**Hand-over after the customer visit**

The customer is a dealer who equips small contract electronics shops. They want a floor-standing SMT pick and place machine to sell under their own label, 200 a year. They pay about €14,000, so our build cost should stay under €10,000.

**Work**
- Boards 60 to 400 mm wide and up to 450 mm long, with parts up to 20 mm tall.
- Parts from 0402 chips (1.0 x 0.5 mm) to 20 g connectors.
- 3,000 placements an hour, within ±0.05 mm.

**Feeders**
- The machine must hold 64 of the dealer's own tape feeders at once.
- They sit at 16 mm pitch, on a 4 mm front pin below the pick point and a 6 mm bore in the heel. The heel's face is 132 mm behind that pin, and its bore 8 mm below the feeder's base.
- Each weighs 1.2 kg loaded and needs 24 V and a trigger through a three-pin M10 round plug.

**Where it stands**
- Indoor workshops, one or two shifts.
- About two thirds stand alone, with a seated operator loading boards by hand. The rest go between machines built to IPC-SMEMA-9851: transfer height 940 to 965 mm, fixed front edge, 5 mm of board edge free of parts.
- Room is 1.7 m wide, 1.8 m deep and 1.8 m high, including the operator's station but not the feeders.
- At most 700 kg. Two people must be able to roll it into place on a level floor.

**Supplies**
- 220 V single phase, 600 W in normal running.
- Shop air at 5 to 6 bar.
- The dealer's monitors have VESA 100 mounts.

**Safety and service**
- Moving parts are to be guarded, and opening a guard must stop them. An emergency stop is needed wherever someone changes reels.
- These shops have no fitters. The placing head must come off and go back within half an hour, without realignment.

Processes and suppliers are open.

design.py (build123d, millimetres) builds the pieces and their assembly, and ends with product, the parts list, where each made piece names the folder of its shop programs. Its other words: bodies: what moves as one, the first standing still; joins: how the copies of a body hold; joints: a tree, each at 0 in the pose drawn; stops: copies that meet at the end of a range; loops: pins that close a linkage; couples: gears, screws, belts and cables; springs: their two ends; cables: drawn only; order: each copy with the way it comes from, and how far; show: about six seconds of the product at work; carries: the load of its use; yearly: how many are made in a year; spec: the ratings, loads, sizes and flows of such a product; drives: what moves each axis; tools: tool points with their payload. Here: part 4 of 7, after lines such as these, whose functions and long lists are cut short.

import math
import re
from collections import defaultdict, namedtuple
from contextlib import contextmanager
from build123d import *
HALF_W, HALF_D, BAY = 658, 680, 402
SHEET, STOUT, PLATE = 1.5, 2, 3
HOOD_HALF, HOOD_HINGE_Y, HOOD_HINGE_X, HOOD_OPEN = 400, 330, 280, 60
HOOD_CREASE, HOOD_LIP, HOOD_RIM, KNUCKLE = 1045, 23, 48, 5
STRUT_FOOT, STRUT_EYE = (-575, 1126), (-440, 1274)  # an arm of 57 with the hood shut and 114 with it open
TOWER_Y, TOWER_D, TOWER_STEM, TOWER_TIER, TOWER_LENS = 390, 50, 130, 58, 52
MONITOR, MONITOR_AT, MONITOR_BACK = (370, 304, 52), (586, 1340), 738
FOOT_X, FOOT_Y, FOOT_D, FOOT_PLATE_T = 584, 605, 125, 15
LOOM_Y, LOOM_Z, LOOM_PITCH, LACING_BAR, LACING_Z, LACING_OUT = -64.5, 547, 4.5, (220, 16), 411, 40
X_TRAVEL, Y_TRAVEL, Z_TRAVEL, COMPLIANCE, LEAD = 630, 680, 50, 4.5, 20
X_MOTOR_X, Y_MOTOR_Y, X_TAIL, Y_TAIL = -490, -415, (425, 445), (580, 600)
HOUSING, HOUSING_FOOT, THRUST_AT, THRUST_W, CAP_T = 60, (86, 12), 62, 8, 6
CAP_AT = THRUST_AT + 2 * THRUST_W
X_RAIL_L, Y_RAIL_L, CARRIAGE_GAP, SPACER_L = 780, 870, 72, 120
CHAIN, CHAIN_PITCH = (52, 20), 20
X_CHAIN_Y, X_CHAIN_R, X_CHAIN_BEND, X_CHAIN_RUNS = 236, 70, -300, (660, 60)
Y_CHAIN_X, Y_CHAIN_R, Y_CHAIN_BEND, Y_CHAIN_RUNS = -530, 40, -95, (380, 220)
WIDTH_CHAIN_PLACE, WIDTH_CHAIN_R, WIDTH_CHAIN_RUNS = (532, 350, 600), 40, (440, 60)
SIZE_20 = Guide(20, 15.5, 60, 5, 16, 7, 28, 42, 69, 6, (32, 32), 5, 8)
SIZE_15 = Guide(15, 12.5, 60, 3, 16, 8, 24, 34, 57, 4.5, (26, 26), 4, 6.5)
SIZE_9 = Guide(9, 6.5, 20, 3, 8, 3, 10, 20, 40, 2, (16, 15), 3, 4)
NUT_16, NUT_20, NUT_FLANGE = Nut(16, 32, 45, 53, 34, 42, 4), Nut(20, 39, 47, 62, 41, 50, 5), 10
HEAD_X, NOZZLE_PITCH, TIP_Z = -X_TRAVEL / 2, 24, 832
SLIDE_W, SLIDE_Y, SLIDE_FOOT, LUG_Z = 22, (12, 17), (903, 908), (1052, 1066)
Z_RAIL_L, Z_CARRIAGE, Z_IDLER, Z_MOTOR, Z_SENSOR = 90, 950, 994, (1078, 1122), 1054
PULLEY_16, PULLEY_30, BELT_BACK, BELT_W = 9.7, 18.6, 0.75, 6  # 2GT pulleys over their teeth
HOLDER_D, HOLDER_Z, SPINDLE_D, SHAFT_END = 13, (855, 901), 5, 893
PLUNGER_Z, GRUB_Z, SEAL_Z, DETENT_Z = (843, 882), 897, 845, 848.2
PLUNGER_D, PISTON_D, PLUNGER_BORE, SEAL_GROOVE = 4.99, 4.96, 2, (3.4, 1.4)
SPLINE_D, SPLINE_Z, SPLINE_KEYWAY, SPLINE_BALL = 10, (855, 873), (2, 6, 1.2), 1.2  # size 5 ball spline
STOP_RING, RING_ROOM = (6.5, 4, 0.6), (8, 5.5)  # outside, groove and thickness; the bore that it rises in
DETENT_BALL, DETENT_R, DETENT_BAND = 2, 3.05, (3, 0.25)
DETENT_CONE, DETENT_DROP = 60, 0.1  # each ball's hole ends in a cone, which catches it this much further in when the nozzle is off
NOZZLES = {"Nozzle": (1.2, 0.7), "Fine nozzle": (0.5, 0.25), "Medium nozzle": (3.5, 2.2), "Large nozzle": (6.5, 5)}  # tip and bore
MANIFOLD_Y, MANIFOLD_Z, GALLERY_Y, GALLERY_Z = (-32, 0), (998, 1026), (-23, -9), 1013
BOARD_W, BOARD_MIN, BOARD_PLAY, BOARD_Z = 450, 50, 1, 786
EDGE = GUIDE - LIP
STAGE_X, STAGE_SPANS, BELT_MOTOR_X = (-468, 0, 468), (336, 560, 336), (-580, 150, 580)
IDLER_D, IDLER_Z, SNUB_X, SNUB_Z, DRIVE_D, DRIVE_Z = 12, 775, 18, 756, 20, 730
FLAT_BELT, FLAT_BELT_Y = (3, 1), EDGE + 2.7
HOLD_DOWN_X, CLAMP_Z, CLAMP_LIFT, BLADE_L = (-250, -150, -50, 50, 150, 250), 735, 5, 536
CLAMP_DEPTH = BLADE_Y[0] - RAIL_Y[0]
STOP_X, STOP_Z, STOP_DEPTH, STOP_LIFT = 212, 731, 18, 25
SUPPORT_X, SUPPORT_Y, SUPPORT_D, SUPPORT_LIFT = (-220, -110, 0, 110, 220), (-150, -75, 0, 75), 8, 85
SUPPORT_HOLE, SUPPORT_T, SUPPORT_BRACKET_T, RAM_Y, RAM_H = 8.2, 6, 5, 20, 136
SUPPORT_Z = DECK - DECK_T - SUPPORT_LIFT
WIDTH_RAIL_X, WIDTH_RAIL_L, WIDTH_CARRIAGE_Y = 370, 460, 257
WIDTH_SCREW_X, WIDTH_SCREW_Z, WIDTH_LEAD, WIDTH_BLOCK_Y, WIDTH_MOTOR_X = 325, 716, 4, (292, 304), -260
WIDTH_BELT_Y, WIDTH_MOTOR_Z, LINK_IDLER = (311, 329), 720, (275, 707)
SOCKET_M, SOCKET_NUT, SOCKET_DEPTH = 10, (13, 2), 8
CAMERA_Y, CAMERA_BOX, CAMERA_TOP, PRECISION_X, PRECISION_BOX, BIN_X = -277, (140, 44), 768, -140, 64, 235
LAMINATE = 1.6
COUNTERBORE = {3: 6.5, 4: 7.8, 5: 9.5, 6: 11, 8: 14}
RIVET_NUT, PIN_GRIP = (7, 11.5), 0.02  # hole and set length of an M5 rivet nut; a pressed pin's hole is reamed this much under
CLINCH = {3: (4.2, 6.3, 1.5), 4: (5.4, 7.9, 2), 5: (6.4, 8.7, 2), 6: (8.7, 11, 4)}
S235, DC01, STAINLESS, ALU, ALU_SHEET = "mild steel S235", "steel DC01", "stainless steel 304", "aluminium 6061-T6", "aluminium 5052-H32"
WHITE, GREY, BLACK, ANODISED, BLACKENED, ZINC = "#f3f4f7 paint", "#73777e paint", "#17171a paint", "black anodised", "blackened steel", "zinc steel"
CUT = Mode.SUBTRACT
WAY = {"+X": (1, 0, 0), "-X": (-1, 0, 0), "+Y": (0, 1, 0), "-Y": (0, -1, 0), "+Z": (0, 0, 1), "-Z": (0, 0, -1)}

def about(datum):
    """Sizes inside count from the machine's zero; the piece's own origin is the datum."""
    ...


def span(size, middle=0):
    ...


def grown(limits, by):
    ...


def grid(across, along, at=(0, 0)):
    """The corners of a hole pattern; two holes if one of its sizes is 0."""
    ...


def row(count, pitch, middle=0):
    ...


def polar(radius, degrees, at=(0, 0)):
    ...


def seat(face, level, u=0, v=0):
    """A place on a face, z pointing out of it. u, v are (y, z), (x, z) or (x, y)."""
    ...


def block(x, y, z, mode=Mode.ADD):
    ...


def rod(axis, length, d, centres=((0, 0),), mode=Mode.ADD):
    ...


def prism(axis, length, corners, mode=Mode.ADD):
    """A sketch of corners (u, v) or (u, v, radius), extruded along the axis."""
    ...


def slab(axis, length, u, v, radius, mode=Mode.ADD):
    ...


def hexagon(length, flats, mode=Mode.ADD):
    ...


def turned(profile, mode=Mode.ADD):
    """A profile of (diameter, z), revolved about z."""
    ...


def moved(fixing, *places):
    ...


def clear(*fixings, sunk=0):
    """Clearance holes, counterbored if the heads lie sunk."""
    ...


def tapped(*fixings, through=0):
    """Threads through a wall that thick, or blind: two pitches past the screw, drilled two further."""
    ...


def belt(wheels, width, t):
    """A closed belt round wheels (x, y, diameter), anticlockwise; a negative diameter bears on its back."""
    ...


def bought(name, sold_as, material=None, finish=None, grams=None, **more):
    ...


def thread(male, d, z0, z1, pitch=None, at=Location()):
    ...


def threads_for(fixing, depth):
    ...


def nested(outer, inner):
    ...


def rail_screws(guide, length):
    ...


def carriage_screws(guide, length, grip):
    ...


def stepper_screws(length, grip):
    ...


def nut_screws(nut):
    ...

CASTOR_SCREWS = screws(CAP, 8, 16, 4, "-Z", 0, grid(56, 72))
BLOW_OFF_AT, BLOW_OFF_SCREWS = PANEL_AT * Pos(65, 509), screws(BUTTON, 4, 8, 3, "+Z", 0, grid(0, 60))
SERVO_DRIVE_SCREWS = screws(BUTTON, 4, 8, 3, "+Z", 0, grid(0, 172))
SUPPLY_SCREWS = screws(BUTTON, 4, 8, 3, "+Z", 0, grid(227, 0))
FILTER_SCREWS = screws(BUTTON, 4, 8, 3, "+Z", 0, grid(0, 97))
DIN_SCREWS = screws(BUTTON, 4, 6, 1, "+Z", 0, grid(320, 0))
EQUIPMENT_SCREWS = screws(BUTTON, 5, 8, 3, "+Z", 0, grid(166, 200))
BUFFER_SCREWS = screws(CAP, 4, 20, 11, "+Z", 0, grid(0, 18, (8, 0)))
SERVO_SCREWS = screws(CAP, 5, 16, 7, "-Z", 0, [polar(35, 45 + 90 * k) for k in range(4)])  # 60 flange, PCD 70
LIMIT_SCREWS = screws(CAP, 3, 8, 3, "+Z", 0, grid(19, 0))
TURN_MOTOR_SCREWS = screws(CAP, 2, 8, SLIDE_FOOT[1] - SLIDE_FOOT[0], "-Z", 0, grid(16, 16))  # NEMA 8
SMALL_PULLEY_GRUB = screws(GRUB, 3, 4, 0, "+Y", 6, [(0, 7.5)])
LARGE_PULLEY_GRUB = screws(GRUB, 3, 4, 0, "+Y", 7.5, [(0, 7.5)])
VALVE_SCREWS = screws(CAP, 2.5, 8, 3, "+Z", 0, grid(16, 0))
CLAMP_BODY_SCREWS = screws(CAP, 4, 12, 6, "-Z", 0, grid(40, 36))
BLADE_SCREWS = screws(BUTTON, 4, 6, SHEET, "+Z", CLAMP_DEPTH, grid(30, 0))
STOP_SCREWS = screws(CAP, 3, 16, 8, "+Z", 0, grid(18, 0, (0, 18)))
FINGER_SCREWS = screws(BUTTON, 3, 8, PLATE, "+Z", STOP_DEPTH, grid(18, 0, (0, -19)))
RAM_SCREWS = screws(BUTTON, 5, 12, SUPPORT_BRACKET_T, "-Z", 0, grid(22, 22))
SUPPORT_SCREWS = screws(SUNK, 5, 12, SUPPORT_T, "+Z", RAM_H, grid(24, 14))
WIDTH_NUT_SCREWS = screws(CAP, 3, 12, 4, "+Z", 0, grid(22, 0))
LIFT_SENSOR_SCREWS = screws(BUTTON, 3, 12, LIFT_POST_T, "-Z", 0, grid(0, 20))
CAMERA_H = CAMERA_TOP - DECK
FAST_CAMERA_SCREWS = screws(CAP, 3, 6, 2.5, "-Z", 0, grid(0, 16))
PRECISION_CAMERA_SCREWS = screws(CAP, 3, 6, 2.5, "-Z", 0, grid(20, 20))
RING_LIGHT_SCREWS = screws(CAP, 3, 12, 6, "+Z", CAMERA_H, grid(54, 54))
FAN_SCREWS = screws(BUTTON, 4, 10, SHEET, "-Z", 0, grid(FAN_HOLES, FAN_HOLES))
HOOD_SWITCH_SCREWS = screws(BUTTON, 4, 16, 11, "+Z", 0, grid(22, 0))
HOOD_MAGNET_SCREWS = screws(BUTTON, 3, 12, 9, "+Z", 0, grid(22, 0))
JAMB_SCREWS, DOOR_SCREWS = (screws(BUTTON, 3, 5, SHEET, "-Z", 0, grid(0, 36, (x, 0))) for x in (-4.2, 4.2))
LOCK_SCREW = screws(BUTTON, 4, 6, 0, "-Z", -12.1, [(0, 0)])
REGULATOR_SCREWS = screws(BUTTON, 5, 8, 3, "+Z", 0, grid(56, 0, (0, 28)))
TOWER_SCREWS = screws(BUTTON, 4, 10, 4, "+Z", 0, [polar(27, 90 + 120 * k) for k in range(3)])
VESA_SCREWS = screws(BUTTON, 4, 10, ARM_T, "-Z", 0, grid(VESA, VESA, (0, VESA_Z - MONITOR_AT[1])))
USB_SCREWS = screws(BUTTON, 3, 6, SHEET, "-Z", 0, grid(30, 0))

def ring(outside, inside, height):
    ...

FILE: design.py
for size in CLINCH:
    bought(f"Clinch nut M{size}", f"CLINCH M{size}")
for size in (10, 20, LACING_OUT):
    bought(f"Standoff {size}", f"hexagon spacer M3 x {size}, male and female", "brass C360", threads=[thread(True, 3, 0, -6), thread(False, 3, size, size - 6)])
for size, name in ((10, "Short spring post"), (25, "Long spring post")):
    bought(name, f"anchor post M3 x {size}", STAINLESS, threads=[thread(True, 3, 0, -5)])
bought("Nut M3", "ISO4032 M3")
bought("Nut M5", "ISO4032 M5")
bought("Washer M3", "ISO7089 M3")
bought("Earth stud", "STUD M5x12")
bought("Toothed washer", "toothed lock washer DIN 6798 M5", "spring steel", ZINC)
bought("Toothed washer M6", "toothed lock washer DIN 6798 M6", "spring steel", ZINC)
bought("Panel nut M12", "panel nut M12 x 1", "brass C360", "nickel", threads=[thread(False, 12, 0, 3, 1)])
bought("Panel nut M16", "panel nut M16 x 1.5", "brass C360", "nickel", threads=[thread(False, 16, 0, 5, 1.5)])
bought("Foot nut", "thin nut ISO 8675 M30 x 2", S235, ZINC, threads=[thread(False, 30, 0, 15, 2)])
bought("Beam dowel", "ISO2338 5x24")
bought("Frame dowel", "ISO2338 6x20")
bought("Diamond pin", "diamond locating pin 6 x 20", "steel C45", "steel")
bought("Bank dowel", "ISO2338 6x60")
bought("Rail pin", "ISO2338 4x12")
bought("Head dowel", "ISO2338 6x14")
CABLE_HOLDERS = {"Loom ring": (36, 70, 5), "Tray saddle": (30, 8, 4), "Rail saddle": (14, 20, 6), "Cable clip": (12, 10, 0)}
for name, (width, height, stem) in CABLE_HOLDERS.items():
    bought(name, f"{'push-mount' if stem else 'self-adhesive'} cable holder {width} x {height}", "PA6", "black plastic")
bought("Feeder pin", "ISO2338 6x20")
bought("Z stop pin", "ISO2338 2.5x16")
bought("Window stud", "STUD M3x12", finish=GREY)
bought("Blind standoff", "blind self-clinching standoff M3 x 8", S235, WHITE, threads=[thread(False, 3, 8, 2)])


def make_blind_standoff():
    with BuildPart() as piece:
        rod("Z", (0, 8), 4.2)
        rod("Z", (2, 8), 3, mode=CUT)
    return piece.part


@bought("Stop nut M3", "ISO10511 M3")
def make_stop_nut_m3():
    with BuildPart() as piece:
        hexagon((0, 2.4), 5.5)
        turned([(5.2, 2.4), (5.2, 3.4), (4.4, 4)])
        rod("Z", (0, 4), 3, mode=CUT)
    return piece.part


@bought("Rivet nut", "knurled blind rivet nut M5, flush head", S235, ZINC, threads=[thread(False, 5, -5, -RIVET_NUT[1])])
def make_rivet_nut():
    d, length = RIVET_NUT
    with BuildPart() as piece:  # setting it raises a bulge behind the wall
        rod("Z", (-length, 0), d)
        turned([(5, -length), (5, -5), (5.5, -4.7), (5.5, 0)], CUT)
    return piece.part


@bought("Nozzle seal", "ORING 3.2x1", "rubber NBR")
def make_nozzle_seal():
    with BuildPart() as piece:
        Torus(2.1, 0.5)
    return piece.part


# ---------------------------------------------------------------- Bought: guides, screws, bearings, motors


def rail_section(guide, play=0):
    w, h, groove = guide.rail_w / 2 + play, guide.rail_h, guide.rail_w / 10
    half = [(w, 0), (w, 0.35 * h), (w - groove, 0.45 * h), (w - groove, 0.65 * h), (w, 0.75 * h), (w, h + play)]
    return half + [(-u, v) for u, v in half[::-1]]


def make_rail(guide, length):
    with BuildPart() as piece:
        prism("X", length, rail_section(guide))
        clear(rail_screws(guide, length), sunk=guide.rail_h)
    return piece.part


def make_rail_cap(guide):
    d = COUNTERBORE[guide.rail_m]
    with BuildPart() as piece:
        turned([(d - 0.4, -1.2), (d, -1), (d, 0)])
    return piece.part


for axis, guide in (("X", SIZE_15), ("Y", SIZE_20)):
    bought(f"{axis} rail cap", f"hole cap for a size {guide.rail_w} rail", "acetal (POM)", "#1fae4b plastic")


def make_carriage(guide):
    with BuildPart() as piece:
        block(0.7 * guide.length, guide.width, (guide.under, guide.height))
        block(guide.length, guide.width - 1, (guide.under, guide.height - 0.5))  # end caps with their wipers
        if guide.rail_w > 9:
            rod("X", (0, guide.length / 2 + 5), 6, [(0, guide.height - 5)])  # grease nipple
        prism("X", guide.length, rail_section(guide, 0.03), CUT)
        tapped(carriage_screws(guide, 0, 0), through=guide.thread)
    return piece.part


for axis, sold_as, guide in (("Y", f"EGH20CA, {Y_RAIL_L} long", SIZE_20), ("X", f"EGH15CA, {X_RAIL_L} long", SIZE_15), ("Width", f"EGH15CA, {WIDTH_RAIL_L} long", SIZE_15), ("Z", f"MGN9H, {Z_RAIL_L} long", SIZE_9)):
    bought(f"{axis} rail", f"linear ball guide {sold_as}", "bearing steel 100Cr6", "steel")
    bought(f"{axis} carriage", f"linear ball guide {sold_as}", "bearing steel 100Cr6", "steel", threads=threads_for(carriage_screws(guide, 0, 0), guide.thread))

X_SCREW_L, Y_SCREW_L = X_TAIL[1] - 8 - X_MOTOR_X, Y_TAIL[1] - 8 - Y_MOTOR_Y


def make_ball_screw(nut, shoulder):
    drive_end = [(9, 33), (10, 33.5), (10, 49), (12, 49), (12, CAP_AT), (16, CAP_AT), (16, CAP_AT + 8), (nut.screw, CAP_AT + 10)]
    tail = [(nut.screw, -4), (14, -1), (14, 0), (10, 0), (10, 8), (9.6, 8), (9.6, 9.1), (10, 9.1), (10, 11.5), (9, 12)]
    with BuildPart() as piece:
        turned(drive_end + [(d, shoulder + z) for d, z in tail])
    return piece.part


def make_ball_nut(nut):
    with BuildPart() as piece:
        turned([(nut.d - 1, NUT_FLANGE - nut.length), (nut.d - 0.04, NUT_FLANGE - nut.length + 0.5), (nut.d - 0.04, 0), (nut.flange, 0), (nut.flange, NUT_FLANGE)])
        block(nut.flange, nut.flats, 2 * nut.length, Mode.INTERSECT)
        rod("Z", 2 * nut.length, nut.screw + 0.06, mode=CUT)
        clear(nut_screws(nut))
    return piece.part


for axis, nut in (("X", NUT_16), ("Y", NUT_20)):
    sold_as = f"ground ball screw {nut.screw} x {LEAD}, grade C5, with flanged nut and machined ends"
    bought(f"{axis} ball screw", sold_as, "bearing steel 100Cr6", "steel", threads=[thread(True, 12, THRUST_AT + 1, 49, 1)])
    bought(f"{axis} ball nut", sold_as, "bearing steel 100Cr6", "steel")
for side in ("inner", "outer"):
    bought(f"Thrust bearing {side}", "angular contact ball bearing 7001 (12 x 28 x 8), sealed, matched", "bearing steel 100Cr6", "steel")
    bought(f"Tail bearing {side}", "BEARING 6000")
    bought(f"Width bearing {side}", "BEARING 608")


@bought("Locknut", "precision locknut M12 x 1", "steel C45", BLACKENED, threads=[thread(False, 12, 0, 10, 1)])
def make_locknut():
    with BuildPart() as piece:
        hexagon((2, 10), 17)
        rod("Z", (0, 2), 16)
        rod("Z", (0, 10), 12, mode=CUT)
    return piece.part


@bought("Circlip", "circlip DIN 471 10 x 1", "spring steel", BLACKENED, flexible=True)
def make_circlip():
    with BuildPart() as piece:
        rod("Z", (0, 1), 13.5)
        rod("Z", (0, 1), 9.6, mode=CUT)
        block(2, (0, 8), (0, 1), CUT)
    return piece.part


@bought("Coupling", "disc coupling with clamp hubs, 30 x 32, bores 14 and 10, 6 N m", ALU, "aluminium")
def make_coupling():
    with BuildPart() as piece:
        turned([(30, 16), (30, 28), (26, 28), (26, 36), (30, 36), (30, 48)])
        turned([(14, 16), (14, 31), (10, 31), (10, 48)], CUT)
        block(1, (0, 15), (16, 28), CUT)
        block(1, (0, 15), (36, 48), CUT)
        rod("X", 18, 4, [(10.5, 22), (10.5, 42)])
        rod("X", (6, 15), 6, [(10.5, 22), (10.5, 42)], CUT)
    return piece.part


SERVO = "AC servo motor 400 W 220 V, 1.27 N m, 3000 rpm, 60 flange, 17 bit encoder"


@bought("Servo motor", SERVO, ALU, "#3a3c40 paint", 1050)
def make_servo_motor():
    with BuildPart() as piece:
        slab("Z", (-SERVO_SCREWS.grip, 0), HOUSING, HOUSING, 4)
        prism("Z", (-88, 0), [polar(32, 22.5 + 45 * k) for k in range(8)])
        turned([(50, -116), (56, -113), (56, 0), (49.97, 0), (49.97, 3)])
        block(18, (0, 40), (-78, -58))  # power plug
        block(16, (0, 38), (-110, -94))  # encoder plug
        turned([(14.06, -101), (14.06, -77), (31, -77), (31, -19), (14.06, -19), (14.06, 3)], CUT)
        clear(SERVO_SCREWS)
    return piece.part


@bought("Servo rotor", SERVO, "steel C45", "steel", 350)
def make_servo_rotor():
    with BuildPart() as piece:
        turned([(14, -100.9), (14, -76), (30, -76), (30, -20), (14, -20), (14, 29.5), (13, 30)])
    return piece.part


STEPPER = "stepper motor NEMA 17, 34 long, 1 A, 0.28 N m"


@bought("Stepper", STEPPER, S235, "#9a9da2 paint", 175, threads=threads_for(stepper_screws(0, 0), 4.5))
def make_stepper():
    with BuildPart() as piece:
        slab("Z", (-8, 0), 42, 42, 4)
        slab("Z", (-26, -8), 42, 42, 9)
        slab("Z", (-34, -26), 42, 42, 4)
        rod("Z", (0, 2), 21.96)
        block(14, (8, 15), (-39, -34))  # socket
        turned([(5.06, -32), (5.06, -27), (23, -27), (23, -7), (5.06, -7), (5.06, 2)], CUT)
        tapped(stepper_screws(0, 0), through=4.5)
    return piece.part


@bought("Stepper rotor", STEPPER, "steel C45", "steel", 55)
def make_stepper_rotor():
    with BuildPart() as piece:
        turned([(5, -31.9), (5, -26), (22, -26), (22, -8), (5, -8), (5, 23.7), (4.4, 24)])
        block(5, (2, 3), (6, 24), CUT)
    return piece.part


TURN_MOTOR = "hollow shaft stepper motor NEMA 8, 30 long, 0.6 A, 0.02 N m"


@bought("Turn motor", TURN_MOTOR, S235, "#2a2b2e paint", 48, threads=threads_for(TURN_MOTOR_SCREWS, 4))
def make_turn_motor():
    with BuildPart() as piece:
        slab("Z", (0, 30), 20, 20, 1.5)
        turned([(14.2, -1.5), (14.97, -1.1), (14.97, 0)])
        block(10, (-14, 0), (22, 28))  # socket
        turned([(5.06, -1.5), (5.06, 6), (11, 6), (11, 24), (5.06, 24), (5.06, 30)], CUT)
        tapped(TURN_MOTOR_SCREWS, through=4)
    return piece.part


@bought("Turn rotor", TURN_MOTOR, STAINLESS, "steel", 12, threads=[thread(True, 5, 31, 36)])
def make_turn_rotor():
    end = SHAFT_END - SLIDE_FOOT[1]
    with BuildPart() as piece:
        turned([(4.6, end), (SPINDLE_D, end + 0.2), (SPINDLE_D, 6.1), (10.4, 6.1), (10.4, 23.9), (SPINDLE_D, 23.9), (SPINDLE_D, 36)])
        rod("Z", (end, 36), 2.5, mode=CUT)
    return piece.part


@bought("Swivel", "rotary push-in fitting M5 for 4 mm tube, sealed", "brass C360", "nickel", 7, threads=[thread(False, 5, 31, 36)])
def make_swivel():
    with BuildPart() as piece:
        hexagon((31, 37), 8)
        turned([(9, 37), (9, 48), (7, 48), (7, 51)])
        turned([(5, 31), (5, 36), (2.5, 36), (2.5, 44), (4, 44), (4, 51)], CUT)
    return piece.part


SPLINE = "miniature ball spline, size 5, light preload, with hollow shaft and ground ends"
BALL_ROWS = grid(SPINDLE_D + 0.4, 0)


@bought("Spline nut", SPLINE, "bearing steel 100Cr6", "steel")
def make_spline_nut():
    (low, high), (width, length, depth), d = SPLINE_Z, SPLINE_KEYWAY, SPLINE_D - 0.01
    with BuildPart() as piece, about(Pos(0, 0, PLUNGER_Z[0])):
        turned([(d - 0.6, low), (d, low + 0.3), (d, high - 0.5), (d - 1, high)])
        rod("Z", SPLINE_Z, SPINDLE_D, mode=CUT)
        rod("Z", SPLINE_Z, SPLINE_BALL, BALL_ROWS)
        slab("Y", (-SPLINE_D, depth - SPLINE_D / 2), width, span(length, (low + high) / 2), 0.9, CUT)
    return piece.part


@bought("Plunger", SPLINE, "bearing steel 100Cr6", "steel")
def make_plunger():
    (low, high), d, neck = PLUNGER_Z, PLUNGER_D, SPLINE_Z[1] + STOP_RING[2]
    seal = [(size, z) for z, sizes in zip(span(SEAL_GROOVE[1], SEAL_Z), ((d, SEAL_GROOVE[0]), (SEAL_GROOVE[0], d))) for size in sizes]
    piston = [(d, SPLINE_Z[1]), (STOP_RING[1], SPLINE_Z[1]), (STOP_RING[1], neck), (PISTON_D, neck), (PISTON_D, high - 0.3), (PISTON_D - 0.6, high)]
    with BuildPart() as piece, about(Pos(0, 0, low)):  # the spline's shaft; its plain upper end seals the vacuum by its narrow gap
        turned([(d - 1, low), (d, low + 0.7), *seal, *piston])
        rod("Z", PLUNGER_Z, PLUNGER_BORE, mode=CUT)
        rod("Z", (low, SPLINE_Z[1]), SPLINE_BALL + 0.01, BALL_ROWS, CUT)
        with PolarLocations(0, 2), Locations(seat("+Y", DETENT_R, 0, DETENT_Z)):  # cones for the nozzle's two balls
            turned([(DETENT_BALL * math.sqrt(2) - 2.2, -1.1), (DETENT_BALL * math.sqrt(2), 0)], CUT)
    return piece.part


def split_ring(outside, inside, height):
    with BuildPart() as piece:
        add(ring(outside, inside, height))
        block((0, outside), 2, (0, height), CUT)
    return piece.part


bought("Stop ring", "crescent retaining ring for a 5 mm shaft", "spring steel", BLACKENED, flexible=True)
bought("Detent band", "spring clip for a placement nozzle, 3 N on each ball", "spring steel", "steel", flexible=True)


@bought("Detent ball", f"BALL {DETENT_BALL}")
def make_detent_ball():
    with BuildPart() as piece:
        Sphere(DETENT_BALL / 2)
    return piece.part


def make_nozzle(tip, mouth):
    """Any nozzle fits any spindle. At 80 kPa the four sizes hold 0.004, 0.03, 0.3 and 1.6 N; a 20 g part needs 0.7 N in motion."""
    top, floor, balls, stem = HOLDER_Z[0] - COMPLIANCE - TIP_Z, PLUNGER_Z[0] - TIP_Z, DETENT_Z - TIP_Z, max(tip, 4)
    hole, slope = DETENT_BALL + 0.01, math.radians(DETENT_CONE / 2)
    apex = DETENT_R - DETENT_DROP - DETENT_BALL / 2 / math.sin(slope)
    with BuildPart() as piece:
        turned([(tip, 0), (min(tip + 0.4, stem), 3), (stem, 6), (stem, 9), (15, 9), (15, 11.5), (9, 12), (9, top)])
        turned([(mouth, 0), (mouth, 5), (PLUNGER_BORE, 7), (PLUNGER_BORE, floor), (SPINDLE_D, floor), (SPINDLE_D, top - 0.6), (SPINDLE_D + 0.6, top)], CUT)
        with Locations((0, 0, balls - DETENT_BAND[0] / 2)):
            add(ring(10, 2 * DETENT_R + DETENT_BALL - 0.1, DETENT_BAND[0]), mode=CUT)
        with PolarLocations(0, 2), Locations(seat("+Y", 0, 0, balls)):
            turned([(0, apex), (hole, apex + hole / 2 / math.tan(slope)), (hole, 5)], CUT)
    return piece.part


for name, (tip, mouth) in NOZZLES.items():
    bought(name, f"placement nozzle, ground 5 mm socket with ball detent, tip {tip}, bore {mouth}", "steel C45", BLACKENED)


def make_timing_pulley(d, teeth, shaft, hub, grub):
    with BuildPart() as piece:
        turned([(d + 3.3, -4.2), (d + 3.3, -3.5), (d, -3.5), (d, 3.5), (d + 3.3, 3.5), (d + 3.3, 4.2), (hub, 4.3), (hub, 11)])
        rod("Z", 7, 1.2, [polar(d / 2 - 0.15, 360 * (k + 0.5) / teeth) for k in range(teeth)], CUT)
        rod("Z", 24, shaft, mode=CUT)
        rod("Y", (0, hub), grub.m, [(0, grub.seats[0].position.Z)], CUT)
    return piece.part


bought("Pulley 16", "timing pulley 2GT, 16 teeth, bore 5", ALU, "aluminium", threads=threads_for(SMALL_PULLEY_GRUB, 3.5))
bought("Pulley 30", "timing pulley 2GT, 30 teeth, bore 8", ALU, "aluminium", threads=threads_for(LARGE_PULLEY_GRUB, 3.5))


def make_timing_belt(*wheels):
    with BuildPart() as piece:
        belt(wheels, BELT_W, BELT_BACK)
    return piece.part


for name, length in (("Short Z belt", 200), ("Long Z belt", 288), ("Width motor belt", 176), ("Width link belt", 1360)):
    bought(name, f"timing belt {length}-2GT-6", "rubber CR", "black rubber")


def make_conveyor_belt(stage):
    motor = abs(BELT_MOTOR_X[stage] - STAGE_X[stage])
    ends, (left, right) = [(x, 0, IDLER_D) for x in span(STAGE_SPANS[stage])], span(2 * SNUB_X, motor)
    with BuildPart() as piece:
        belt([*ends[::-1], (left, SNUB_Z - IDLER_Z, -IDLER_D), (motor, DRIVE_Z - IDLER_Z, DRIVE_D), (right, SNUB_Z - IDLER_Z, -IDLER_D)], *FLAT_BELT)
    return piece.part


for name, length in (("Conveyor belt", 740), ("Placing belt", 1170)):
    bought(name, f"endless antistatic elastic flat belt 3 x 1 x {length}, fitted at 4% stretch", "TPU", "#1fae4b plastic")


def make_idler_stud(m, length, width):
    with BuildPart() as piece:
        turned([(m, -length), (m, 0), (m + 3, 0), (m + 3, 0.45), (m + 1, 0.45), (m + 1, width - 0.95), (m + 3, width - 0.95), (m + 3, width + 0.3)])
        hexagon((width - 1, width + 1), 2, CUT)
    return piece.part


def make_idler(profile, m):
    width = profile[-1][1]
    with BuildPart() as piece:
        turned(profile)
        turned([(m + 1.05, 0), (m + 1.05, width - 1), (m + 3.4, width - 1), (m + 3.4, width)], CUT)
    return piece.part


BELT_IDLER = [(IDLER_D, 0.5), (IDLER_D, 4.4), (IDLER_D + 1.6, 4.6), (IDLER_D + 1.6, 5.3)]
TIMING_IDLER = [(13, 0.5), (13, 1.5), (PULLEY_16, 1.5), (PULLEY_16, 8.5), (13, 8.5), (13, 9.1)]
BELT_STUD, TIMING_STUD = (4, 7), (3, 13)
for name, sold_as, (size, length) in (("Belt idler", "flanged ball bearing idler 12 on an M4 stud", BELT_STUD), ("Timing idler", "ball bearing idler for 2GT belt on an M3 stud", TIMING_STUD)):
    bought(name, sold_as, "bearing steel 100Cr6", "steel")
    bought(f"{name} stud", sold_as, "steel C45", "steel", threads=[thread(True, size, 0, -length)])

WIDTH_SCREW = f"lead screw Tr10 x {WIDTH_LEAD} with bronze flange nut and machined ends"


@bought("Width screw", WIDTH_SCREW, "steel C45", "steel")
def make_width_screw():
    end = WIDTH_BELT_Y[1] + 11
    with BuildPart() as piece:
        turned([(7, EDGE - 8), (8, EDGE - 7.5), (8, EDGE), (10, EDGE), (10, WIDTH_BLOCK_Y[0]), (8, WIDTH_BLOCK_Y[0]), (8, end - 0.5), (7, end)])
        block(8, (3.5, 5), (WIDTH_BLOCK_Y[1], end), CUT)
    return piece.part


@bought("Width nut", WIDTH_SCREW, "phosphor bronze", "brass")
def make_width_nut():
    with BuildPart() as piece:
        turned([(14, -16), (14.96, -15.5), (14.96, 0), (29, 0), (29, WIDTH_NUT_SCREWS.grip)])
        rod("Z", 40, 10.06, mode=CUT)
        clear(WIDTH_NUT_SCREWS)
    return piece.part


def chain_links(places):
    """The gaps between the cross bars, and the joints of the side plates."""
    width, height = CHAIN
    with Locations(*places):
        block(6, width - 10, height + 2, CUT)
    with Locations(*nested(places, [Pos(0, y, 0) for y in span(width)])):
        block(1.5, 3, height + 2, CUT)


def chain_run(length, z, fixing):
    width, height = CHAIN
    block((0, length), width, (z, z + height))
    block((0, length), width - 8, (z + 2, z + height - 2), CUT)
    block((length - CHAIN_PITCH, length), width - 10, (z + 4, z + height), CUT)
    chain_links([Pos(x, 0, z + height / 2) for x in range(length - 2 * CHAIN_PITCH, 0, -CHAIN_PITCH)])
    clear(fixing)


def make_chain(runs, ends):
    """The run of a drag chain that lies in its tray."""
    with BuildPart() as piece:
        chain_run(runs[0], 0, ends[0])
    return piece.part


def make_chain_loop(radius, runs, ends):
    """The bend and the upper run, which travel."""
    width, height = CHAIN
    middle, links = radius + height / 2, round(math.pi * radius / CHAIN_PITCH)
    with BuildPart() as piece:
        with BuildSketch(Plane.YZ), Locations((0, height / 2)):
            Rectangle(width, height)
            Rectangle(width - 8, height - 4, mode=CUT)
        revolve(axis=Axis((0, 0, middle), (0, 1, 0)), revolution_arc=180)
        chain_links([Pos(0, 0, middle) * Rot(0, 180 * (k + 0.5) / links, 0) * Pos(0, 0, -radius) for k in range(links)])
        chain_run(runs[1], 2 * radius, ends[1])
    return piece.part


for axis, size in (("X", X_CHAIN_R), ("Y", Y_CHAIN_R), ("Width", WIDTH_CHAIN_R)):
    for name in (f"{axis} chain", f"{axis} chain loop"):
        bought(name, f"cable drag chain 16 x 44, R{size}, with end brackets", "PA6", "black plastic")


# ---------------------------------------------------------------- Bought: air

AIR_SLIDE, STOP_CYLINDER = "single acting air cylinder with guided table, bore 10, stroke 5", "single acting air cylinder with guided table, bore 10, stroke 25"
GUIDED_CYLINDER = "guided air cylinder, bore 16, stroke 90, double acting, with throttles"

@bought("Clamp cylinder", AIR_SLIDE, ALU, "#2a2b2e paint", 75, threads=threads_for(CLAMP_BODY_SCREWS, 8))
def make_clamp_cylinder():
    with BuildPart() as piece:
        block(50, 50, (0, 11))
        block(12.1, (-15, 15 + CLAMP_LIFT), (8, 12), CUT)
        block(20.1, (-15, 15 + CLAMP_LIFT), (2.95, 8.05), CUT)
        tapped(CLAMP_BODY_SCREWS, through=8)
    return piece.part


@bought("Clamp table", AIR_SLIDE, ALU, "#2a2b2e paint", 35, threads=threads_for(BLADE_SCREWS, 5.4))
def make_clamp_table():
    with BuildPart() as piece:
        block(44, 30, (11.1, CLAMP_DEPTH))
        block(12, 30, (8, 13))
        block(20, 30, (3, 8))
        tapped(BLADE_SCREWS, through=5.4)
    return piece.part


@bought("Stop cylinder", STOP_CYLINDER, ALU, "aluminium", 60)
def make_stop_cylinder():
    with BuildPart() as piece:
        block(28, 56, (0, 12))
        block(5.1, (-26, STOP_LIFT), (8, 12), CUT)
        block(9.1, (-26, STOP_LIFT), (2.95, 8.05), CUT)
        clear(STOP_SCREWS, sunk=4)
    return piece.part


@bought("Stop table", STOP_CYLINDER, ALU, "aluminium", 15, threads=threads_for(FINGER_SCREWS, 5.9))
def make_stop_table():
    with BuildPart() as piece:
        block(28, (-26, 0), (12.1, STOP_DEPTH))
        block(5, (-26, 0), (8, 13))
        block(9, (-26, 0), (3, 8))
        tapped(FINGER_SCREWS, through=5.9)
    return piece.part


@bought("Support cylinder", GUIDED_CYLINDER, ALU, "aluminium", 520, threads=threads_for(RAM_SCREWS, 10))
def make_support_cylinder():
    with BuildPart() as piece:
        slab("Z", (0, RAM_H - 13), 64, 33, 3)
        rod("Z", (0, RAM_H), 10.06, grid(46, 0), CUT)
        turned([(16.06, 12), (16.06, RAM_H - 26), (8.06, RAM_H - 26), (8.06, RAM_H)], CUT)
        tapped(RAM_SCREWS, through=10)
    return piece.part


@bought("Support ram", GUIDED_CYLINDER, "steel C45", "steel", 290, threads=threads_for(SUPPORT_SCREWS, 8))
def make_support_ram():
    with BuildPart() as piece:
        slab("Z", (RAM_H - 8, RAM_H), 62, 25, 3)
        rod("Z", (2, RAM_H), 10, grid(46, 0))
        turned([(16, 12), (16, 20), (8, 20), (8, RAM_H)])
        tapped(SUPPORT_SCREWS, through=8)
    return piece.part


@bought("Support pin", "circuit board support pin 8 x 125, tip adjustable by 3", STAINLESS, BLACKENED)
def make_support_pin():
    length = BOARD_Z - LAMINATE - SUPPORT_LIFT - SUPPORT_Z
    with BuildPart() as piece:  # its tip is set for the board's thickness
        turned([(SUPPORT_D - 1, 0), (SUPPORT_D, 0.5), (SUPPORT_D, length - 20), (3, length - 16), (3, length - 0.5), (2, length)])
    return piece.part


@bought("Vacuum valve", "vacuum and blow-off solenoid valve 24 V 1 W with pressure sensor and base gasket", "PBT-GF30", "#e4e0d2 plastic", 30)
def make_vacuum_valve():
    with BuildPart() as piece:
        block(22, 28, (0, VALVE_SCREWS.grip))
        block(10, 28, (0, 36))
        rod("Y", (-22, 0), 8, [(0, 12)])
        rod("Y", (-22, 8.2), 2.6, [(0, 12)], CUT)
        rod("Z", (0, 12), 2.4, grid(0, GALLERY_Y[1] - GALLERY_Y[0]), CUT)
        clear(VALVE_SCREWS)
    return piece.part


@bought("Inlet fitting", "push-in fitting M5 for 6 mm tube", "brass C360", "nickel", 6, threads=[thread(True, 5, 0, -4)])
def make_inlet_fitting():
    with BuildPart() as piece:
        hexagon((0, 6), 10)
        turned([(5, -4), (5, 0), (9.6, 0), (9.6, 17)])
        turned([(2.5, -4), (2.5, 6), (6, 6), (6, 17)], CUT)
    return piece.part


REGULATOR = "filter regulator G1/4 with water trap, gauge, pressure switch and dump valve 24 V 2 W"


@bought("Regulator", REGULATOR, ALU, BLACK, 670)
def make_regulator():
    with BuildPart() as piece:
        block(70, (0, 36), (0, REGULATOR_SCREWS.grip))
        slab("Y", 42, 42, (2, 46), 5)
        rod("Y", (0, 58), 30, [(0, 24)])
        rod("Y", (-95, 0), 36, [(0, 24)])
        rod("X", (-52, 42), 14, [(0, 24)])
        slab("Y", 42, (-93, -51), (2, 46), 5)  # dump valve: outlet on top, silencer below, coil in front
        rod("Y", (-48, 34), 14, [(-72, 24)])
        block((-84, -60), 28, (45, 66))
        rod("Z", (40, 68), 40)
        rod("Z", (66, 68), 34, mode=CUT)
        clear(REGULATOR_SCREWS)
    return piece.part


@bought("Gauge dial", REGULATOR, ALU, "#dfe3ee paint", 5)
def make_gauge_dial():
    with BuildPart() as piece:
        rod("Z", (66, 67), 34)
        with PolarLocations(13.5, 11, -45, 297):
            block(4, 0.8, (66.7, 67), CUT)
        prism("Z", (67, 67.6), [polar(13, 40), polar(4, 195), polar(4, 245)])
    return piece.part


@bought("Blow-off regulator", "low pressure air regulator 0.1 to 1 bar for 6 mm tube, locked at 0.3 bar", ALU, BLACK, 90)
def make_blow_off_regulator():
    with BuildPart() as piece:
        block(24, 72, (0, BLOW_OFF_SCREWS.grip))
        slab("Z", (0, 26), 24, 46, 3)
        rod("Z", (0, 40), 10, grid(0, 30))
        rod("Z", (0, 50), 16)
        clear(BLOW_OFF_SCREWS)
    return piece.part


@bought("Vacuum pump", "oil-free piston vacuum pump 220 V 120 W on rubber mounts", ALU, "#8d9096 paint", 5200)
def make_vacuum_pump():
    with BuildPart() as piece:
        slab("Z", (0, EQUIPMENT_SCREWS.grip), 182, 220, 6)
        rod("Z", (0, 40), 24, grid(60, 120))
        rod("Y", 230, 104, [(0, 72)])
        rod("Z", (72, 160), 74, grid(0, 150))
        slab("Z", (160, 180), 84, 236, 12)
        rod("Z", (180, 195), 14)
        clear(EQUIPMENT_SCREWS)
    return piece.part


def make_bulkhead(tube_d):
    with BuildPart() as piece:
        hexagon((0, 5), 20)
        turned([(16, -10), (16, 0), (18, 0), (18, 18), (13, 22)])
        rod("Z", 50, tube_d, mode=CUT)
    return piece.part


bought("Mains gland", "cable gland M16 x 1.5 with strain relief", "PA6", "black plastic", threads=[thread(True, 16, 0, -10, 1.5)])
bought("Air inlet", "bulkhead push-in fitting M16 x 1.5 for 8 mm tube", "brass C360", "nickel", threads=[thread(True, 16, 0, -10, 1.5)])

# ---------------------------------------------------------------- Bought: electrics


CASES = {
    "Servo drive": (45, 160, 150, SERVO_DRIVE_SCREWS),
    "Power supply": (215, 115, 30, SUPPLY_SCREWS),
    "Mains filter": (50, 85, 40, FILTER_SCREWS),
    "Valve island": (64, 85, 56, FILTER_SCREWS),
    "Computer": (150, 330, 250, EQUIPMENT_SCREWS),
}
DIN_UNITS = {"Breaker": (36, 82, 76), "Contactor": (45, 78, 88), "Safety relay": (22.5, 98, 112), "Terminal block": (90, 64, 48)}


def make_case(width, height, depth, fixing):
    """A cased unit on a back plate with fixing ears, with vent slots in its side."""
    ears = [2 * max(abs(tuple(at.position)[k]) for at in fixing.seats) + 12 for k in (0, 1)]
    with BuildPart() as piece:
        block(max(width, ears[0]), max(height, ears[1]), (0, fixing.grip))
        slab("Z", (0, depth), width, height, 3)
        with Locations(*(Pos(x, y, depth / 2) for x in span(width) for y in row(6, height / 8))):
            block(2, height / 30, depth / 2, CUT)
        block(0.4 * width, 0.7 * height, (depth, depth + 6))  # terminals
        clear(fixing)
    return piece.part


bought("Servo drive", "AC servo drive 220 V 400 W, 2.8 A, 8.4 A peak, with safe torque off and dynamic brake", "PC-ABS V0", "#d9dade plastic", 900)
bought("Power supply", "switching power supply 220 V to 24 V 14.6 A 350 W", ALU, "aluminium", 760)
bought("Mains filter", "mains filter 250 V 10 A", DC01, "nickel", 300)
bought("Valve island", "valve island with four solenoid valves 24 V 1 W", ALU, "#c9cbd0 paint", 380)
bought("Computer", "industrial computer 220 V 90 W with six camera ports", DC01, BLACK, 6500)


@bought("DIN rail", "top hat rail EN 60715, 35 x 7.5", "galvanised steel DX51D", ZINC)
def make_din_rail():
    half = [(13.5, 0), (13.5, 6.5), (17.5, 6.5), (17.5, 7.5), (12.5, 7.5), (12.5, 1)]
    with BuildPart() as piece:
        prism("X", 340, half + [(-u, v) for u, v in half[::-1]])
        clear(DIN_SCREWS)
    return piece.part


def make_din_unit(width, height, depth):
    with BuildPart() as piece:
        block(width, height, (4, 0.75 * depth))
        block(width, 45, (4, depth))
        block(width, 35, (6.5, 7.5), CUT)
        block(width, 31, (0, 7.5), CUT)
        rod("Z", (0.75 * depth - 3, depth), 5, [(x, y) for x in row(int(width // 11), 11) for y in span(height - 10)], CUT)
    return piece.part


bought("Breaker", "earth leakage circuit breaker 230 V C10 30 mA, DIN clip", "PA6 V0", "#e6e6e2 plastic", 210)
bought("Contactor", "contactor 230 V 12 A with mirror contact, coil 24 V 3 W, DIN clip", "PA6 V0", "#55585e plastic", 350)
bought("Safety relay", "two channel safety relay 24 V 2 W, DIN clip", "PA6 V0", "#e8c21a plastic", 180)
bought("Terminal block", "terminal block 300 V 20 A with earth bar and fuse terminals, DIN clip", "PA6 V0", "#8d9096 plastic", 200)


@bought("Earth lug", "ring terminal M5", "copper", "tin")
def make_earth_lug():
    with BuildPart() as piece:
        slab("Z", (0, 1), (-5, 16), 10, 4)
        rod("Z", (0, 1), 5.3, mode=CUT)
    return piece.part


def make_round_socket(profile, pins):
    """A panel socket: its contacts lie at the bottom of a keyed recess."""
    top, d = profile[-1][1], profile[-1][0] - 3
    with BuildPart() as piece:
        turned(profile)
        rod("Z", (top - 5, top), d, mode=CUT)
        block(1, (d / 2 - 0.7, d / 2 + 0.5), (top - 5, top))
        rod("Z", (top - 9, top), 1, [polar(d / 4, 270 + 360 * k / pins) for k in range(pins)], CUT)
    return piece.part


FEEDER_SOCKET_PINS = [polar((SOCKET_M - 3) / 4, 150 + 120 * k) for k in range(3)]
FEEDER_SOCKET = [(SOCKET_NUT[0], -SOCKET_DEPTH), (SOCKET_NUT[0], -SHEET), (SOCKET_M, -SHEET), (SOCKET_M, 5)]
LINE_SOCKET = [(16, -10), (16, 0), (20, 0), (20, 2), (16, 2), (16, 9)]
bought("Feeder socket", "round panel socket, 3 pins, 3 A, with solder pins", "brass C360", "#2a2b2e paint", threads=[thread(True, SOCKET_M, -SHEET, 5, 0.75)])
bought("Socket nut", "ring nut M10 x 0.75", "brass C360", "nickel", threads=[thread(False, SOCKET_M, 0, SOCKET_NUT[1], 0.75)])
bought("Line socket", "round panel socket M16, 4 pins, for the IPC-SMEMA-9851 signals", "brass C360", "nickel", threads=[thread(True, 16, 0, -10, 1.5)])


@bought("Fan", "fan 120 x 25, 24 V 3 W", "PBT-GF30", "black plastic", 160, threads=threads_for(FAN_SCREWS, 12))
def make_fan():
    with BuildPart() as piece:
        slab("Z", (0, 25), 120, 120, 6)
        rod("Z", (0, 25), 116, mode=CUT)
        rod("Z", (3, 25), 42)
        block(118, 5, (22, 25))
        with PolarLocations(36, 7), Locations(Rot(35, 0, 0) * Pos(0, 6.5, 9.3)):
            block(38, 24, 1.5)
        tapped(FAN_SCREWS, through=12)
    return piece.part


@bought("Limit sensor", "slot photo sensor 24 V, L shape", "PBT-GF30", "black plastic", 4)
def make_limit_sensor():
    with BuildPart() as piece:
        block(26, 7, (0, LIMIT_SCREWS.grip))
        block(7, (-10, 16), (0, 13))
        block(7, (6, 16), (4.5, 9.5), CUT)
        clear(LIMIT_SCREWS)
    return piece.part


def make_barrel_sensor(d, length):
    with BuildPart() as piece:
        turned([(d - 2, -length - 4), (d - 2, -length), (d, -length), (d, -0.3), (d - 0.6, 0)])
    return piece.part


bought("Deck sensor", "reflective photo sensor M12 x 1, range 100, 24 V", STAINLESS, "steel", 24, threads=[thread(True, 12, 0, -45, 1)])
bought("Z sensor", "reflective photo sensor M5 x 0.5, 24 V", STAINLESS, "steel", 3, threads=[thread(True, 5, 0, -20, 0.5)])


@bought("Lift sensor", "through-beam photo sensor 24 V", "PBT-GF30", "black plastic", 10, threads=threads_for(LIFT_SENSOR_SCREWS, 6))
def make_lift_sensor():
    with BuildPart() as piece:
        block(11, 31, (0, 20))
        rod("X", 13, 6, [(0, 12)])
        tapped(LIFT_SENSOR_SCREWS, through=6)
    return piece.part


def make_camera(size, lens, fixing):
    with BuildPart() as piece:
        slab("Z", (0, 30), size, size, 2)
        turned(lens)
        tapped(fixing, through=5)
    return piece.part


FAST_LENS, PRECISION_LENS = [(12, 30), (12, 40), (15, 40), (15, 48)], [(25, 30), (25, 36), (30, 36), (30, 64)]
FIDUCIAL_LENS = [(14.8, -67), (14.8, -63), (10, -61), (10, 0)]
bought("Fast camera", "USB camera 1 megapixel 5 V with M12 lens", ALU, BLACK, 35, threads=threads_for(FAST_CAMERA_SCREWS, 5))
bought("Precision camera", "USB camera 5 megapixel 5 V with C mount lens", ALU, BLACK, 120, threads=threads_for(PRECISION_CAMERA_SCREWS, 5))
bought("Fiducial camera", "USB camera 1 megapixel 5 V with lens tube and ring light", ALU, BLACK, 45, threads=threads_for(TURN_MOTOR_SCREWS, 5))


@bought("Ring light", "red LED ring light 24 V 3 W", ALU, BLACK, 45)
def make_ring_light():
    with BuildPart() as piece:
        slab("Z", (0, RING_LIGHT_SCREWS.grip), PRECISION_BOX, PRECISION_BOX, 4)
        rod("Z", (0, 10), 60)
        turned([(36, 0), (36, 3), (54, 10)], CUT)
        clear(moved(RING_LIGHT_SCREWS, Pos(0, 0, -CAMERA_H)))
    return piece.part


# ---------------------------------------------------------------- Bought: cabinet fittings


@bought("Levelling foot", "levelling foot 125 with stud M30 x 2", S235, "chrome", threads=[thread(True, 30, 45, 150, 2)])
def make_levelling_foot():
    with BuildPart() as piece:
        turned([(FOOT_D, 0), (FOOT_D, 6), (FOOT_D - 8, 9), (56, 14), (38, 22), (30, 30), (30, 148), (27, 150)])
        rod("Z", (0, 20), 8, [polar(48, 30 + 60 * k) for k in range(6)], CUT)
    return piece.part


CASTOR = "swivel castor, 65 nylon wheel, 250 kg"
CASTOR_AXLE = (22, -60)


@bought("Castor fork", CASTOR, S235, "#4a4326 paint", 620)
def make_castor_fork():
    with BuildPart() as piece:
        slab("Z", (-CASTOR_SCREWS.grip, 0), 76, 94, 8)
        rod("Z", (-20, 0), 66)
        prism("X", 48, [(-22, -19), (30, -19), (36, -70, 8), (10, -70, 8)])
        block(38, 100, (-80, -24), CUT)
        rod("X", 56, 12, [CASTOR_AXLE])
        clear(CASTOR_SCREWS)
    return piece.part


@bought("Castor wheel", CASTOR, "PA6", "black plastic", 130)
def make_castor_wheel():
    with BuildPart() as piece:
        rod("X", 36, 65, [CASTOR_AXLE])
        fillet(piece.edges().filter_by(GeomType.CIRCLE), 5)
        rod("X", 36, 12, [CASTOR_AXLE], CUT)
    return piece.part


def make_hood_leaf(side, knuckles, fixing):
    with BuildPart() as piece:
        slab("Z", (0, fixing.grip), 56, (side * 6, side * 28), 2)
        for length in knuckles:
            rod("X", length, 2 * KNUCKLE - 0.6, [(0, KNUCKLE)])
            block(length, (side * 2, side * 8), (0, KNUCKLE))
        rod("X", 56, 5 if side > 0 else 5.06, [(0, KNUCKLE)], Mode.ADD if side > 0 else CUT)
        clear(fixing)
    return piece.part


def make_door_leaf(side, knuckles, fixing):
    with BuildPart() as piece:
        block((side * 0.5, side * 7.2), 50, (0, 4.3))
        for length in knuckles:
            rod("Y", length, 9, [(0, 9)])
            block((side * 0.5, side * 4.4), length, (0, 9))
        rod("Y", 50, 4 if side < 0 else 4.06, [(0, 9)], Mode.ADD if side < 0 else CUT)
        tapped(fixing, through=4.3)
    return piece.part


for name in ("Roof leaf", "Hood leaf"):
    bought(name, "butt hinge 56 x 56", "zinc", "chrome")
for name, fixing in (("Jamb leaf", JAMB_SCREWS), ("Door leaf", DOOR_SCREWS)):
    bought(name, "cabinet hinge 50, fixed from behind", "zinc", "#5a5c60 paint", threads=threads_for(fixing, 4.3))

STRUT, STRUT_L, STRUT_X = "gas spring 15/6, 198 closed, stroke 115, 80 N, with eyes and studs", math.dist(STRUT_FOOT, STRUT_EYE), BAY - 16
STRUT_STROKE = 115


@bought("Gas spring tube", STRUT, S235, BLACK, 85)
def make_gas_spring_tube():
    with BuildPart() as piece:
        turned([(5.6, 4), (5.6, 9), (15, 11), (15, 150)])
        rod("X", 6, 13)
        rod("X", 6, 6.06, mode=CUT)
        turned([(12.06, 18), (12.06, 26 + STRUT_STROKE), (6.06, 26 + STRUT_STROKE), (6.06, 150)], CUT)
    return piece.part


@bought("Gas spring rod", STRUT, "steel C45", "chrome", 40)
def make_gas_spring_rod():
    with BuildPart() as piece:
        turned([(12, 20), (12, 26), (6, 26), (6, STRUT_L - 9), (5.6, STRUT_L - 8), (5.6, STRUT_L - 4)])
        rod("X", 6, 13, [(0, STRUT_L)])
        rod("X", 6, 6.06, [(0, STRUT_L)], CUT)
    return piece.part


def make_strut_stud(reach, z):
    with BuildPart() as piece, Locations(seat("+X", 0, 0, z)):
        turned([(5, -reach - 4), (5, -reach), (10, -reach), (10, -3.1), (6, -3.1), (6, 3.1), (10, 3.1), (10, 6)])
        hexagon((3.5, 6), 4, CUT)
    return piece.part


STRUT_STUDS = {"Strut foot stud": (BAY - STRUT_X, STRUT_L), "Strut eye stud": (HOOD_HALF - PLATE - STRUT_X, 0)}
for name, (reach, z) in STRUT_STUDS.items():
    bought(name, STRUT, "steel C45", ZINC, threads=[thread(True, 5, -reach, -reach - 4, at=seat("+X", 0, 0, z))])


@bought("Hood rest", "rubber stop 12 x 10 on an M5 stud", "rubber NR", "black rubber", threads=[thread(True, 5, 0, -8)])
def make_hood_rest():
    with BuildPart() as piece:
        turned([(5, -8), (5, 0), (12, 0), (12, 9), (10, 10)])
    return piece.part


@bought("Hood switch", "non-contact safety switch 24 V, two channels", "PBT-GF30", "#c0281e plastic", 15)
def make_hood_switch():
    with BuildPart() as piece:
        slab("Z", (0, HOOD_SWITCH_SCREWS.grip), 36, 13, 2)
        clear(HOOD_SWITCH_SCREWS)
    return piece.part


@bought("Hood magnet", "coded magnet for a guard", "PBT-GF30", "#c0281e plastic", 12)
def make_hood_magnet():
    with BuildPart() as piece:
        slab("Z", (0, HOOD_MAGNET_SCREWS.grip), 36, 13, 2)
        clear(HOOD_MAGNET_SCREWS)
    return piece.part


@bought("Grommet", "rubber grommet for a 28 hole in 1.5 sheet, bore 22", "rubber EPDM", "black rubber")
def make_grommet():
    with BuildPart() as piece:
        turned([(27, -SHEET - 3), (30, -SHEET), (28, -SHEET), (28, 0), (34, 0), (31, 2)])
        rod("Z", 10, 22, mode=CUT)
    return piece.part


@bought("Buffer", "polyurethane end stop 30 x 16 x 15", "TPU", "#e3cf2a plastic")
def make_buffer():
    with BuildPart() as piece:
        slab("Z", (0, 15), (0, 16), 30, 1.5)
        clear(BUFFER_SCREWS, sunk=6)
    return piece.part


@bought("Lock body", "quarter turn cam lock M12", "zinc", "#4a4c50 paint", threads=[thread(True, 12, 0, -10, 1)])
def make_lock_body():
    with BuildPart() as piece:
        turned([(12, -10), (12, 0), (16, 0), (14, 3)])
        rod("Z", 30, 8.06, mode=CUT)
    return piece.part


@bought("Lock plug", "quarter turn cam lock M12", "zinc", "#4a4c50 paint", threads=threads_for(LOCK_SCREW, 7))
def make_lock_plug():
    with BuildPart() as piece:
        turned([(8, -10.1), (8, 3.05), (10, 3.05), (10, 4)])
        block(5, 5, (-12.1, -10))
        block(1.2, 6, (1, 4), CUT)
        tapped(LOCK_SCREW, through=7)
    return piece.part


@bought("Lock cam", "offset cam for a lock with a 5 mm square", DC01, ZINC)
def make_lock_cam():
    with BuildPart() as piece:
        slab("Z", (-12.1, -10.1), (-6, 22), 10, 2)
        block((16, 20), 8, (-11, -SHEET - 0.1))
        block(5.04, 5.04, 30, CUT)
    return piece.part


def make_operator(head):
    """The front of a 22 mm control."""
    with BuildPart() as piece:
        turned([(22, -14), (22, 0), *head])
    return piece.part


FLUSH_HEAD = [(29, 0), (29, 7), (27, 9), (23, 9), (23, 7), (21, 7), (21, 10), (18, 11)]
MUSHROOM_HEAD = [(29, 0), (29, 10), (20, 12), (20, 18), (40, 18), (40, 26), (34, 30), (18, 32)]
ROTARY_HEAD = [(60, 0), (60, 5), (42, 6), (40, 20), (18, 22), (16, 34)]
for name, sold_as, finish in (
    ("Start button", "push button 22 mm, green", "#17b08a plastic"),
    ("Reset button", "push button 22 mm, white", "#c4c8cf plastic"),
    ("Emergency stop", "emergency stop button 22 mm, twist release", "#e01b22 plastic"),
    ("Isolator knob", "main switch handle 22 mm", "#e01b22 plastic"),
):
    bought(name, sold_as, "PC V0", finish, threads=[thread(True, 22, 0, -14, 1)])
for name, sold_as in (("Contact block", "switch block 24 V 3 A, two contacts, with ring nut"), ("Isolator", "main switch 230 V 20 A, two poles, with ring nut")):
    bought(name, sold_as, "PA6 V0", "black plastic", threads=[thread(False, 22, 0, 14, 1)])


def make_switch_block(width, depth):
    with BuildPart() as piece:
        rod("Z", (0, 16), 29)
        block(width, 40, (16, depth))
        rod("Z", (0, 14), 22, mode=CUT)
    return piece.part


@bought("Power button", "push button switch 12 mm, 5 V", STAINLESS, "#4a4c50 paint", 8, threads=[thread(True, 12, 0, -14, 1)])
def make_power_button():
    with BuildPart() as piece:
        turned([(12, -14), (12, 0), (16, 0), (14, 2), (10, 2), (10, 3)])
    return piece.part


@bought("USB socket", "panel USB A socket", "PVC", "black plastic", threads=threads_for(USB_SCREWS, 6))
def make_usb_socket():
    with BuildPart() as piece:
        slab("Z", (0, 8), 38, 12, 5)
        block(20, 12, (0, 28))
        block(12.5, 5.1, (0, 9), CUT)
        tapped(USB_SCREWS, through=6)
    return piece.part


SIGNAL_TOWER = "LED signal tower 50 mm, three tiers, 24 V 3 W"


@bought("Tower base", SIGNAL_TOWER, "PC", "#e9eaec plastic", 180)
def make_tower_base():
    with BuildPart() as piece:
        turned([(66, 0), (66, TOWER_SCREWS.grip), (26, TOWER_SCREWS.grip), (26, 56), (TOWER_D - 6, 62), (TOWER_D - 6, 66), (TOWER_D, 68), (TOWER_D, TOWER_STEM)])
        rod("Z", (0, TOWER_SCREWS.grip), 78)
        clear(TOWER_SCREWS)
    return piece.part


def make_tower_tier():
    with BuildPart() as piece:
        turned([(TOWER_D - 1, 0), (TOWER_D, 0.5), (TOWER_D, TOWER_LENS - 0.5), (TOWER_D - 1, TOWER_LENS)])
    return piece.part


@bought("Tier cap", SIGNAL_TOWER, "PC", "#e9eaec plastic", 8)
def make_tier_cap():
    with BuildPart() as piece:
        turned([(TOWER_D, TOWER_LENS), (TOWER_D, TOWER_TIER - 1), (TOWER_D - 2, TOWER_TIER)])
    return piece.part


@bought("Ferrite sleeve", "clip-on ferrite sleeve for a 6 mm lead", "PVC", "black plastic", 18)
def make_ferrite_sleeve():
    with BuildPart() as piece:
        turned([(10, -14), (16, -10), (16, 10), (10, 14)])
        rod("Z", 28, 6, mode=CUT)
    return piece.part


TIERS = {"Green tier": "#14803c plastic", "Amber tier": "#e5761b plastic", "Red tier": "#c22a1c plastic"}
for name, finish in TIERS.items():
    bought(name, SIGNAL_TOWER, "PC", finish, 50)

DISPLAY, SCREEN = "17 inch monitor 1280 x 1024, 220 V 20 W", (338, (-130, 140))


@bought("Monitor", DISPLAY, "ABS", "#1d1f24 plastic", 2000, threads=threads_for(VESA_SCREWS, 10))
def make_monitor():
    width, height, depth = MONITOR
    with BuildPart() as piece:
        slab("Z", (depth - 24, depth), width, height, 6)
        slab("Z", (0, depth - 24), width - 70, height - 70, 25)
        block(SCREEN[0] + 3, grown(SCREEN[1], 1.5), (depth - 5, depth), CUT)
        with Locations(*(Pos(x, 11 - height / 2, depth) for x in row(5, 24, 105))):
            block(14, 4, 2)
        tapped(VESA_SCREWS, through=10)
    return piece.part


@bought("Screen", DISPLAY, "glass", "#8fa596 plastic", 700)
def make_screen():
    with BuildPart() as piece:
        block(*SCREEN, (MONITOR[2] - 5, MONITOR[2] - 3))
    return piece.part


@bought("Keyboard", "wireless keyboard", "ABS", "#15171c plastic", 520)
def make_keyboard():
    columns = row(15, 19, -70) + row(3, 19, 106) + row(4, 19, 177)
    keys = [Pos(x, y, 0) for x in columns for y in row(6, 19) if y > -40 or not -140 < x < -20]
    with BuildPart() as piece:
        prism("X", 440, [(-70, 0), (70, 0), (70, 24, 3), (-70, 14, 3)])
        with Locations(Pos(0, 0, 18) * Rot(4, 0, 0)):
            block((-135, -24), span(15, -47.5), (0, 7))
            with Locations(*keys):
                block(15, 15, (0, 7))
    return piece.part


@bought("Mouse", "wireless mouse", "ABS", "#15171c plastic", 85)
def make_mouse():
    with BuildPart() as piece:
        for z, x, length, width in ((0, 0, 96, 56), (7, 0, 100, 60), (18, 1, 84, 52), (28, 3, 54, 36), (33, 4, 20, 14)):
            with BuildSketch(Plane.XY.offset(z)), Locations((x, 0)):
                Ellipse(length / 2, width / 2)
        loft()
    return piece.part


# ---------------------------------------------------------------- Order of assembly, which also places every copy

PLACES, BODIES, JOINS, STEPS = defaultdict(list), defaultdict(list, frame=[]), [], [[]]


def direction(place, way):
    return [round(v, 6) + 0 for v in (Location((0, 0, 0), place.orientation) * Pos(WAY[way])).position]


def new_copy(name, place, body):
    PLACES[name].append(place)
    BODIES[body].append(f"{name}-{len(PLACES[name])}")
    return BODIES[body][-1]


def way_in(side, travel, beyond):
    """One straight move, or that and the moves beyond it by which a piece is brought into the cabinet."""
    return {"path": [[travel * v for v in side], *beyond]} if beyond else {"from": list(side), "travel": travel}


def put(name, places, body="frame", way="+Z", travel=60, beyond=()):
    """Copies of a piece, each coming in from that way of its own axes."""
    names, steps = [], defaultdict(list)
    for place in places if isinstance(places, list) else [places]:
        names.append(new_copy(name, place, body))
        steps[tuple(direction(place, way))].append(names[-1])
    STEPS[-1] += [{"put": some, **way_in(side, travel, beyond)} for side, some in steps.items()]
    return names
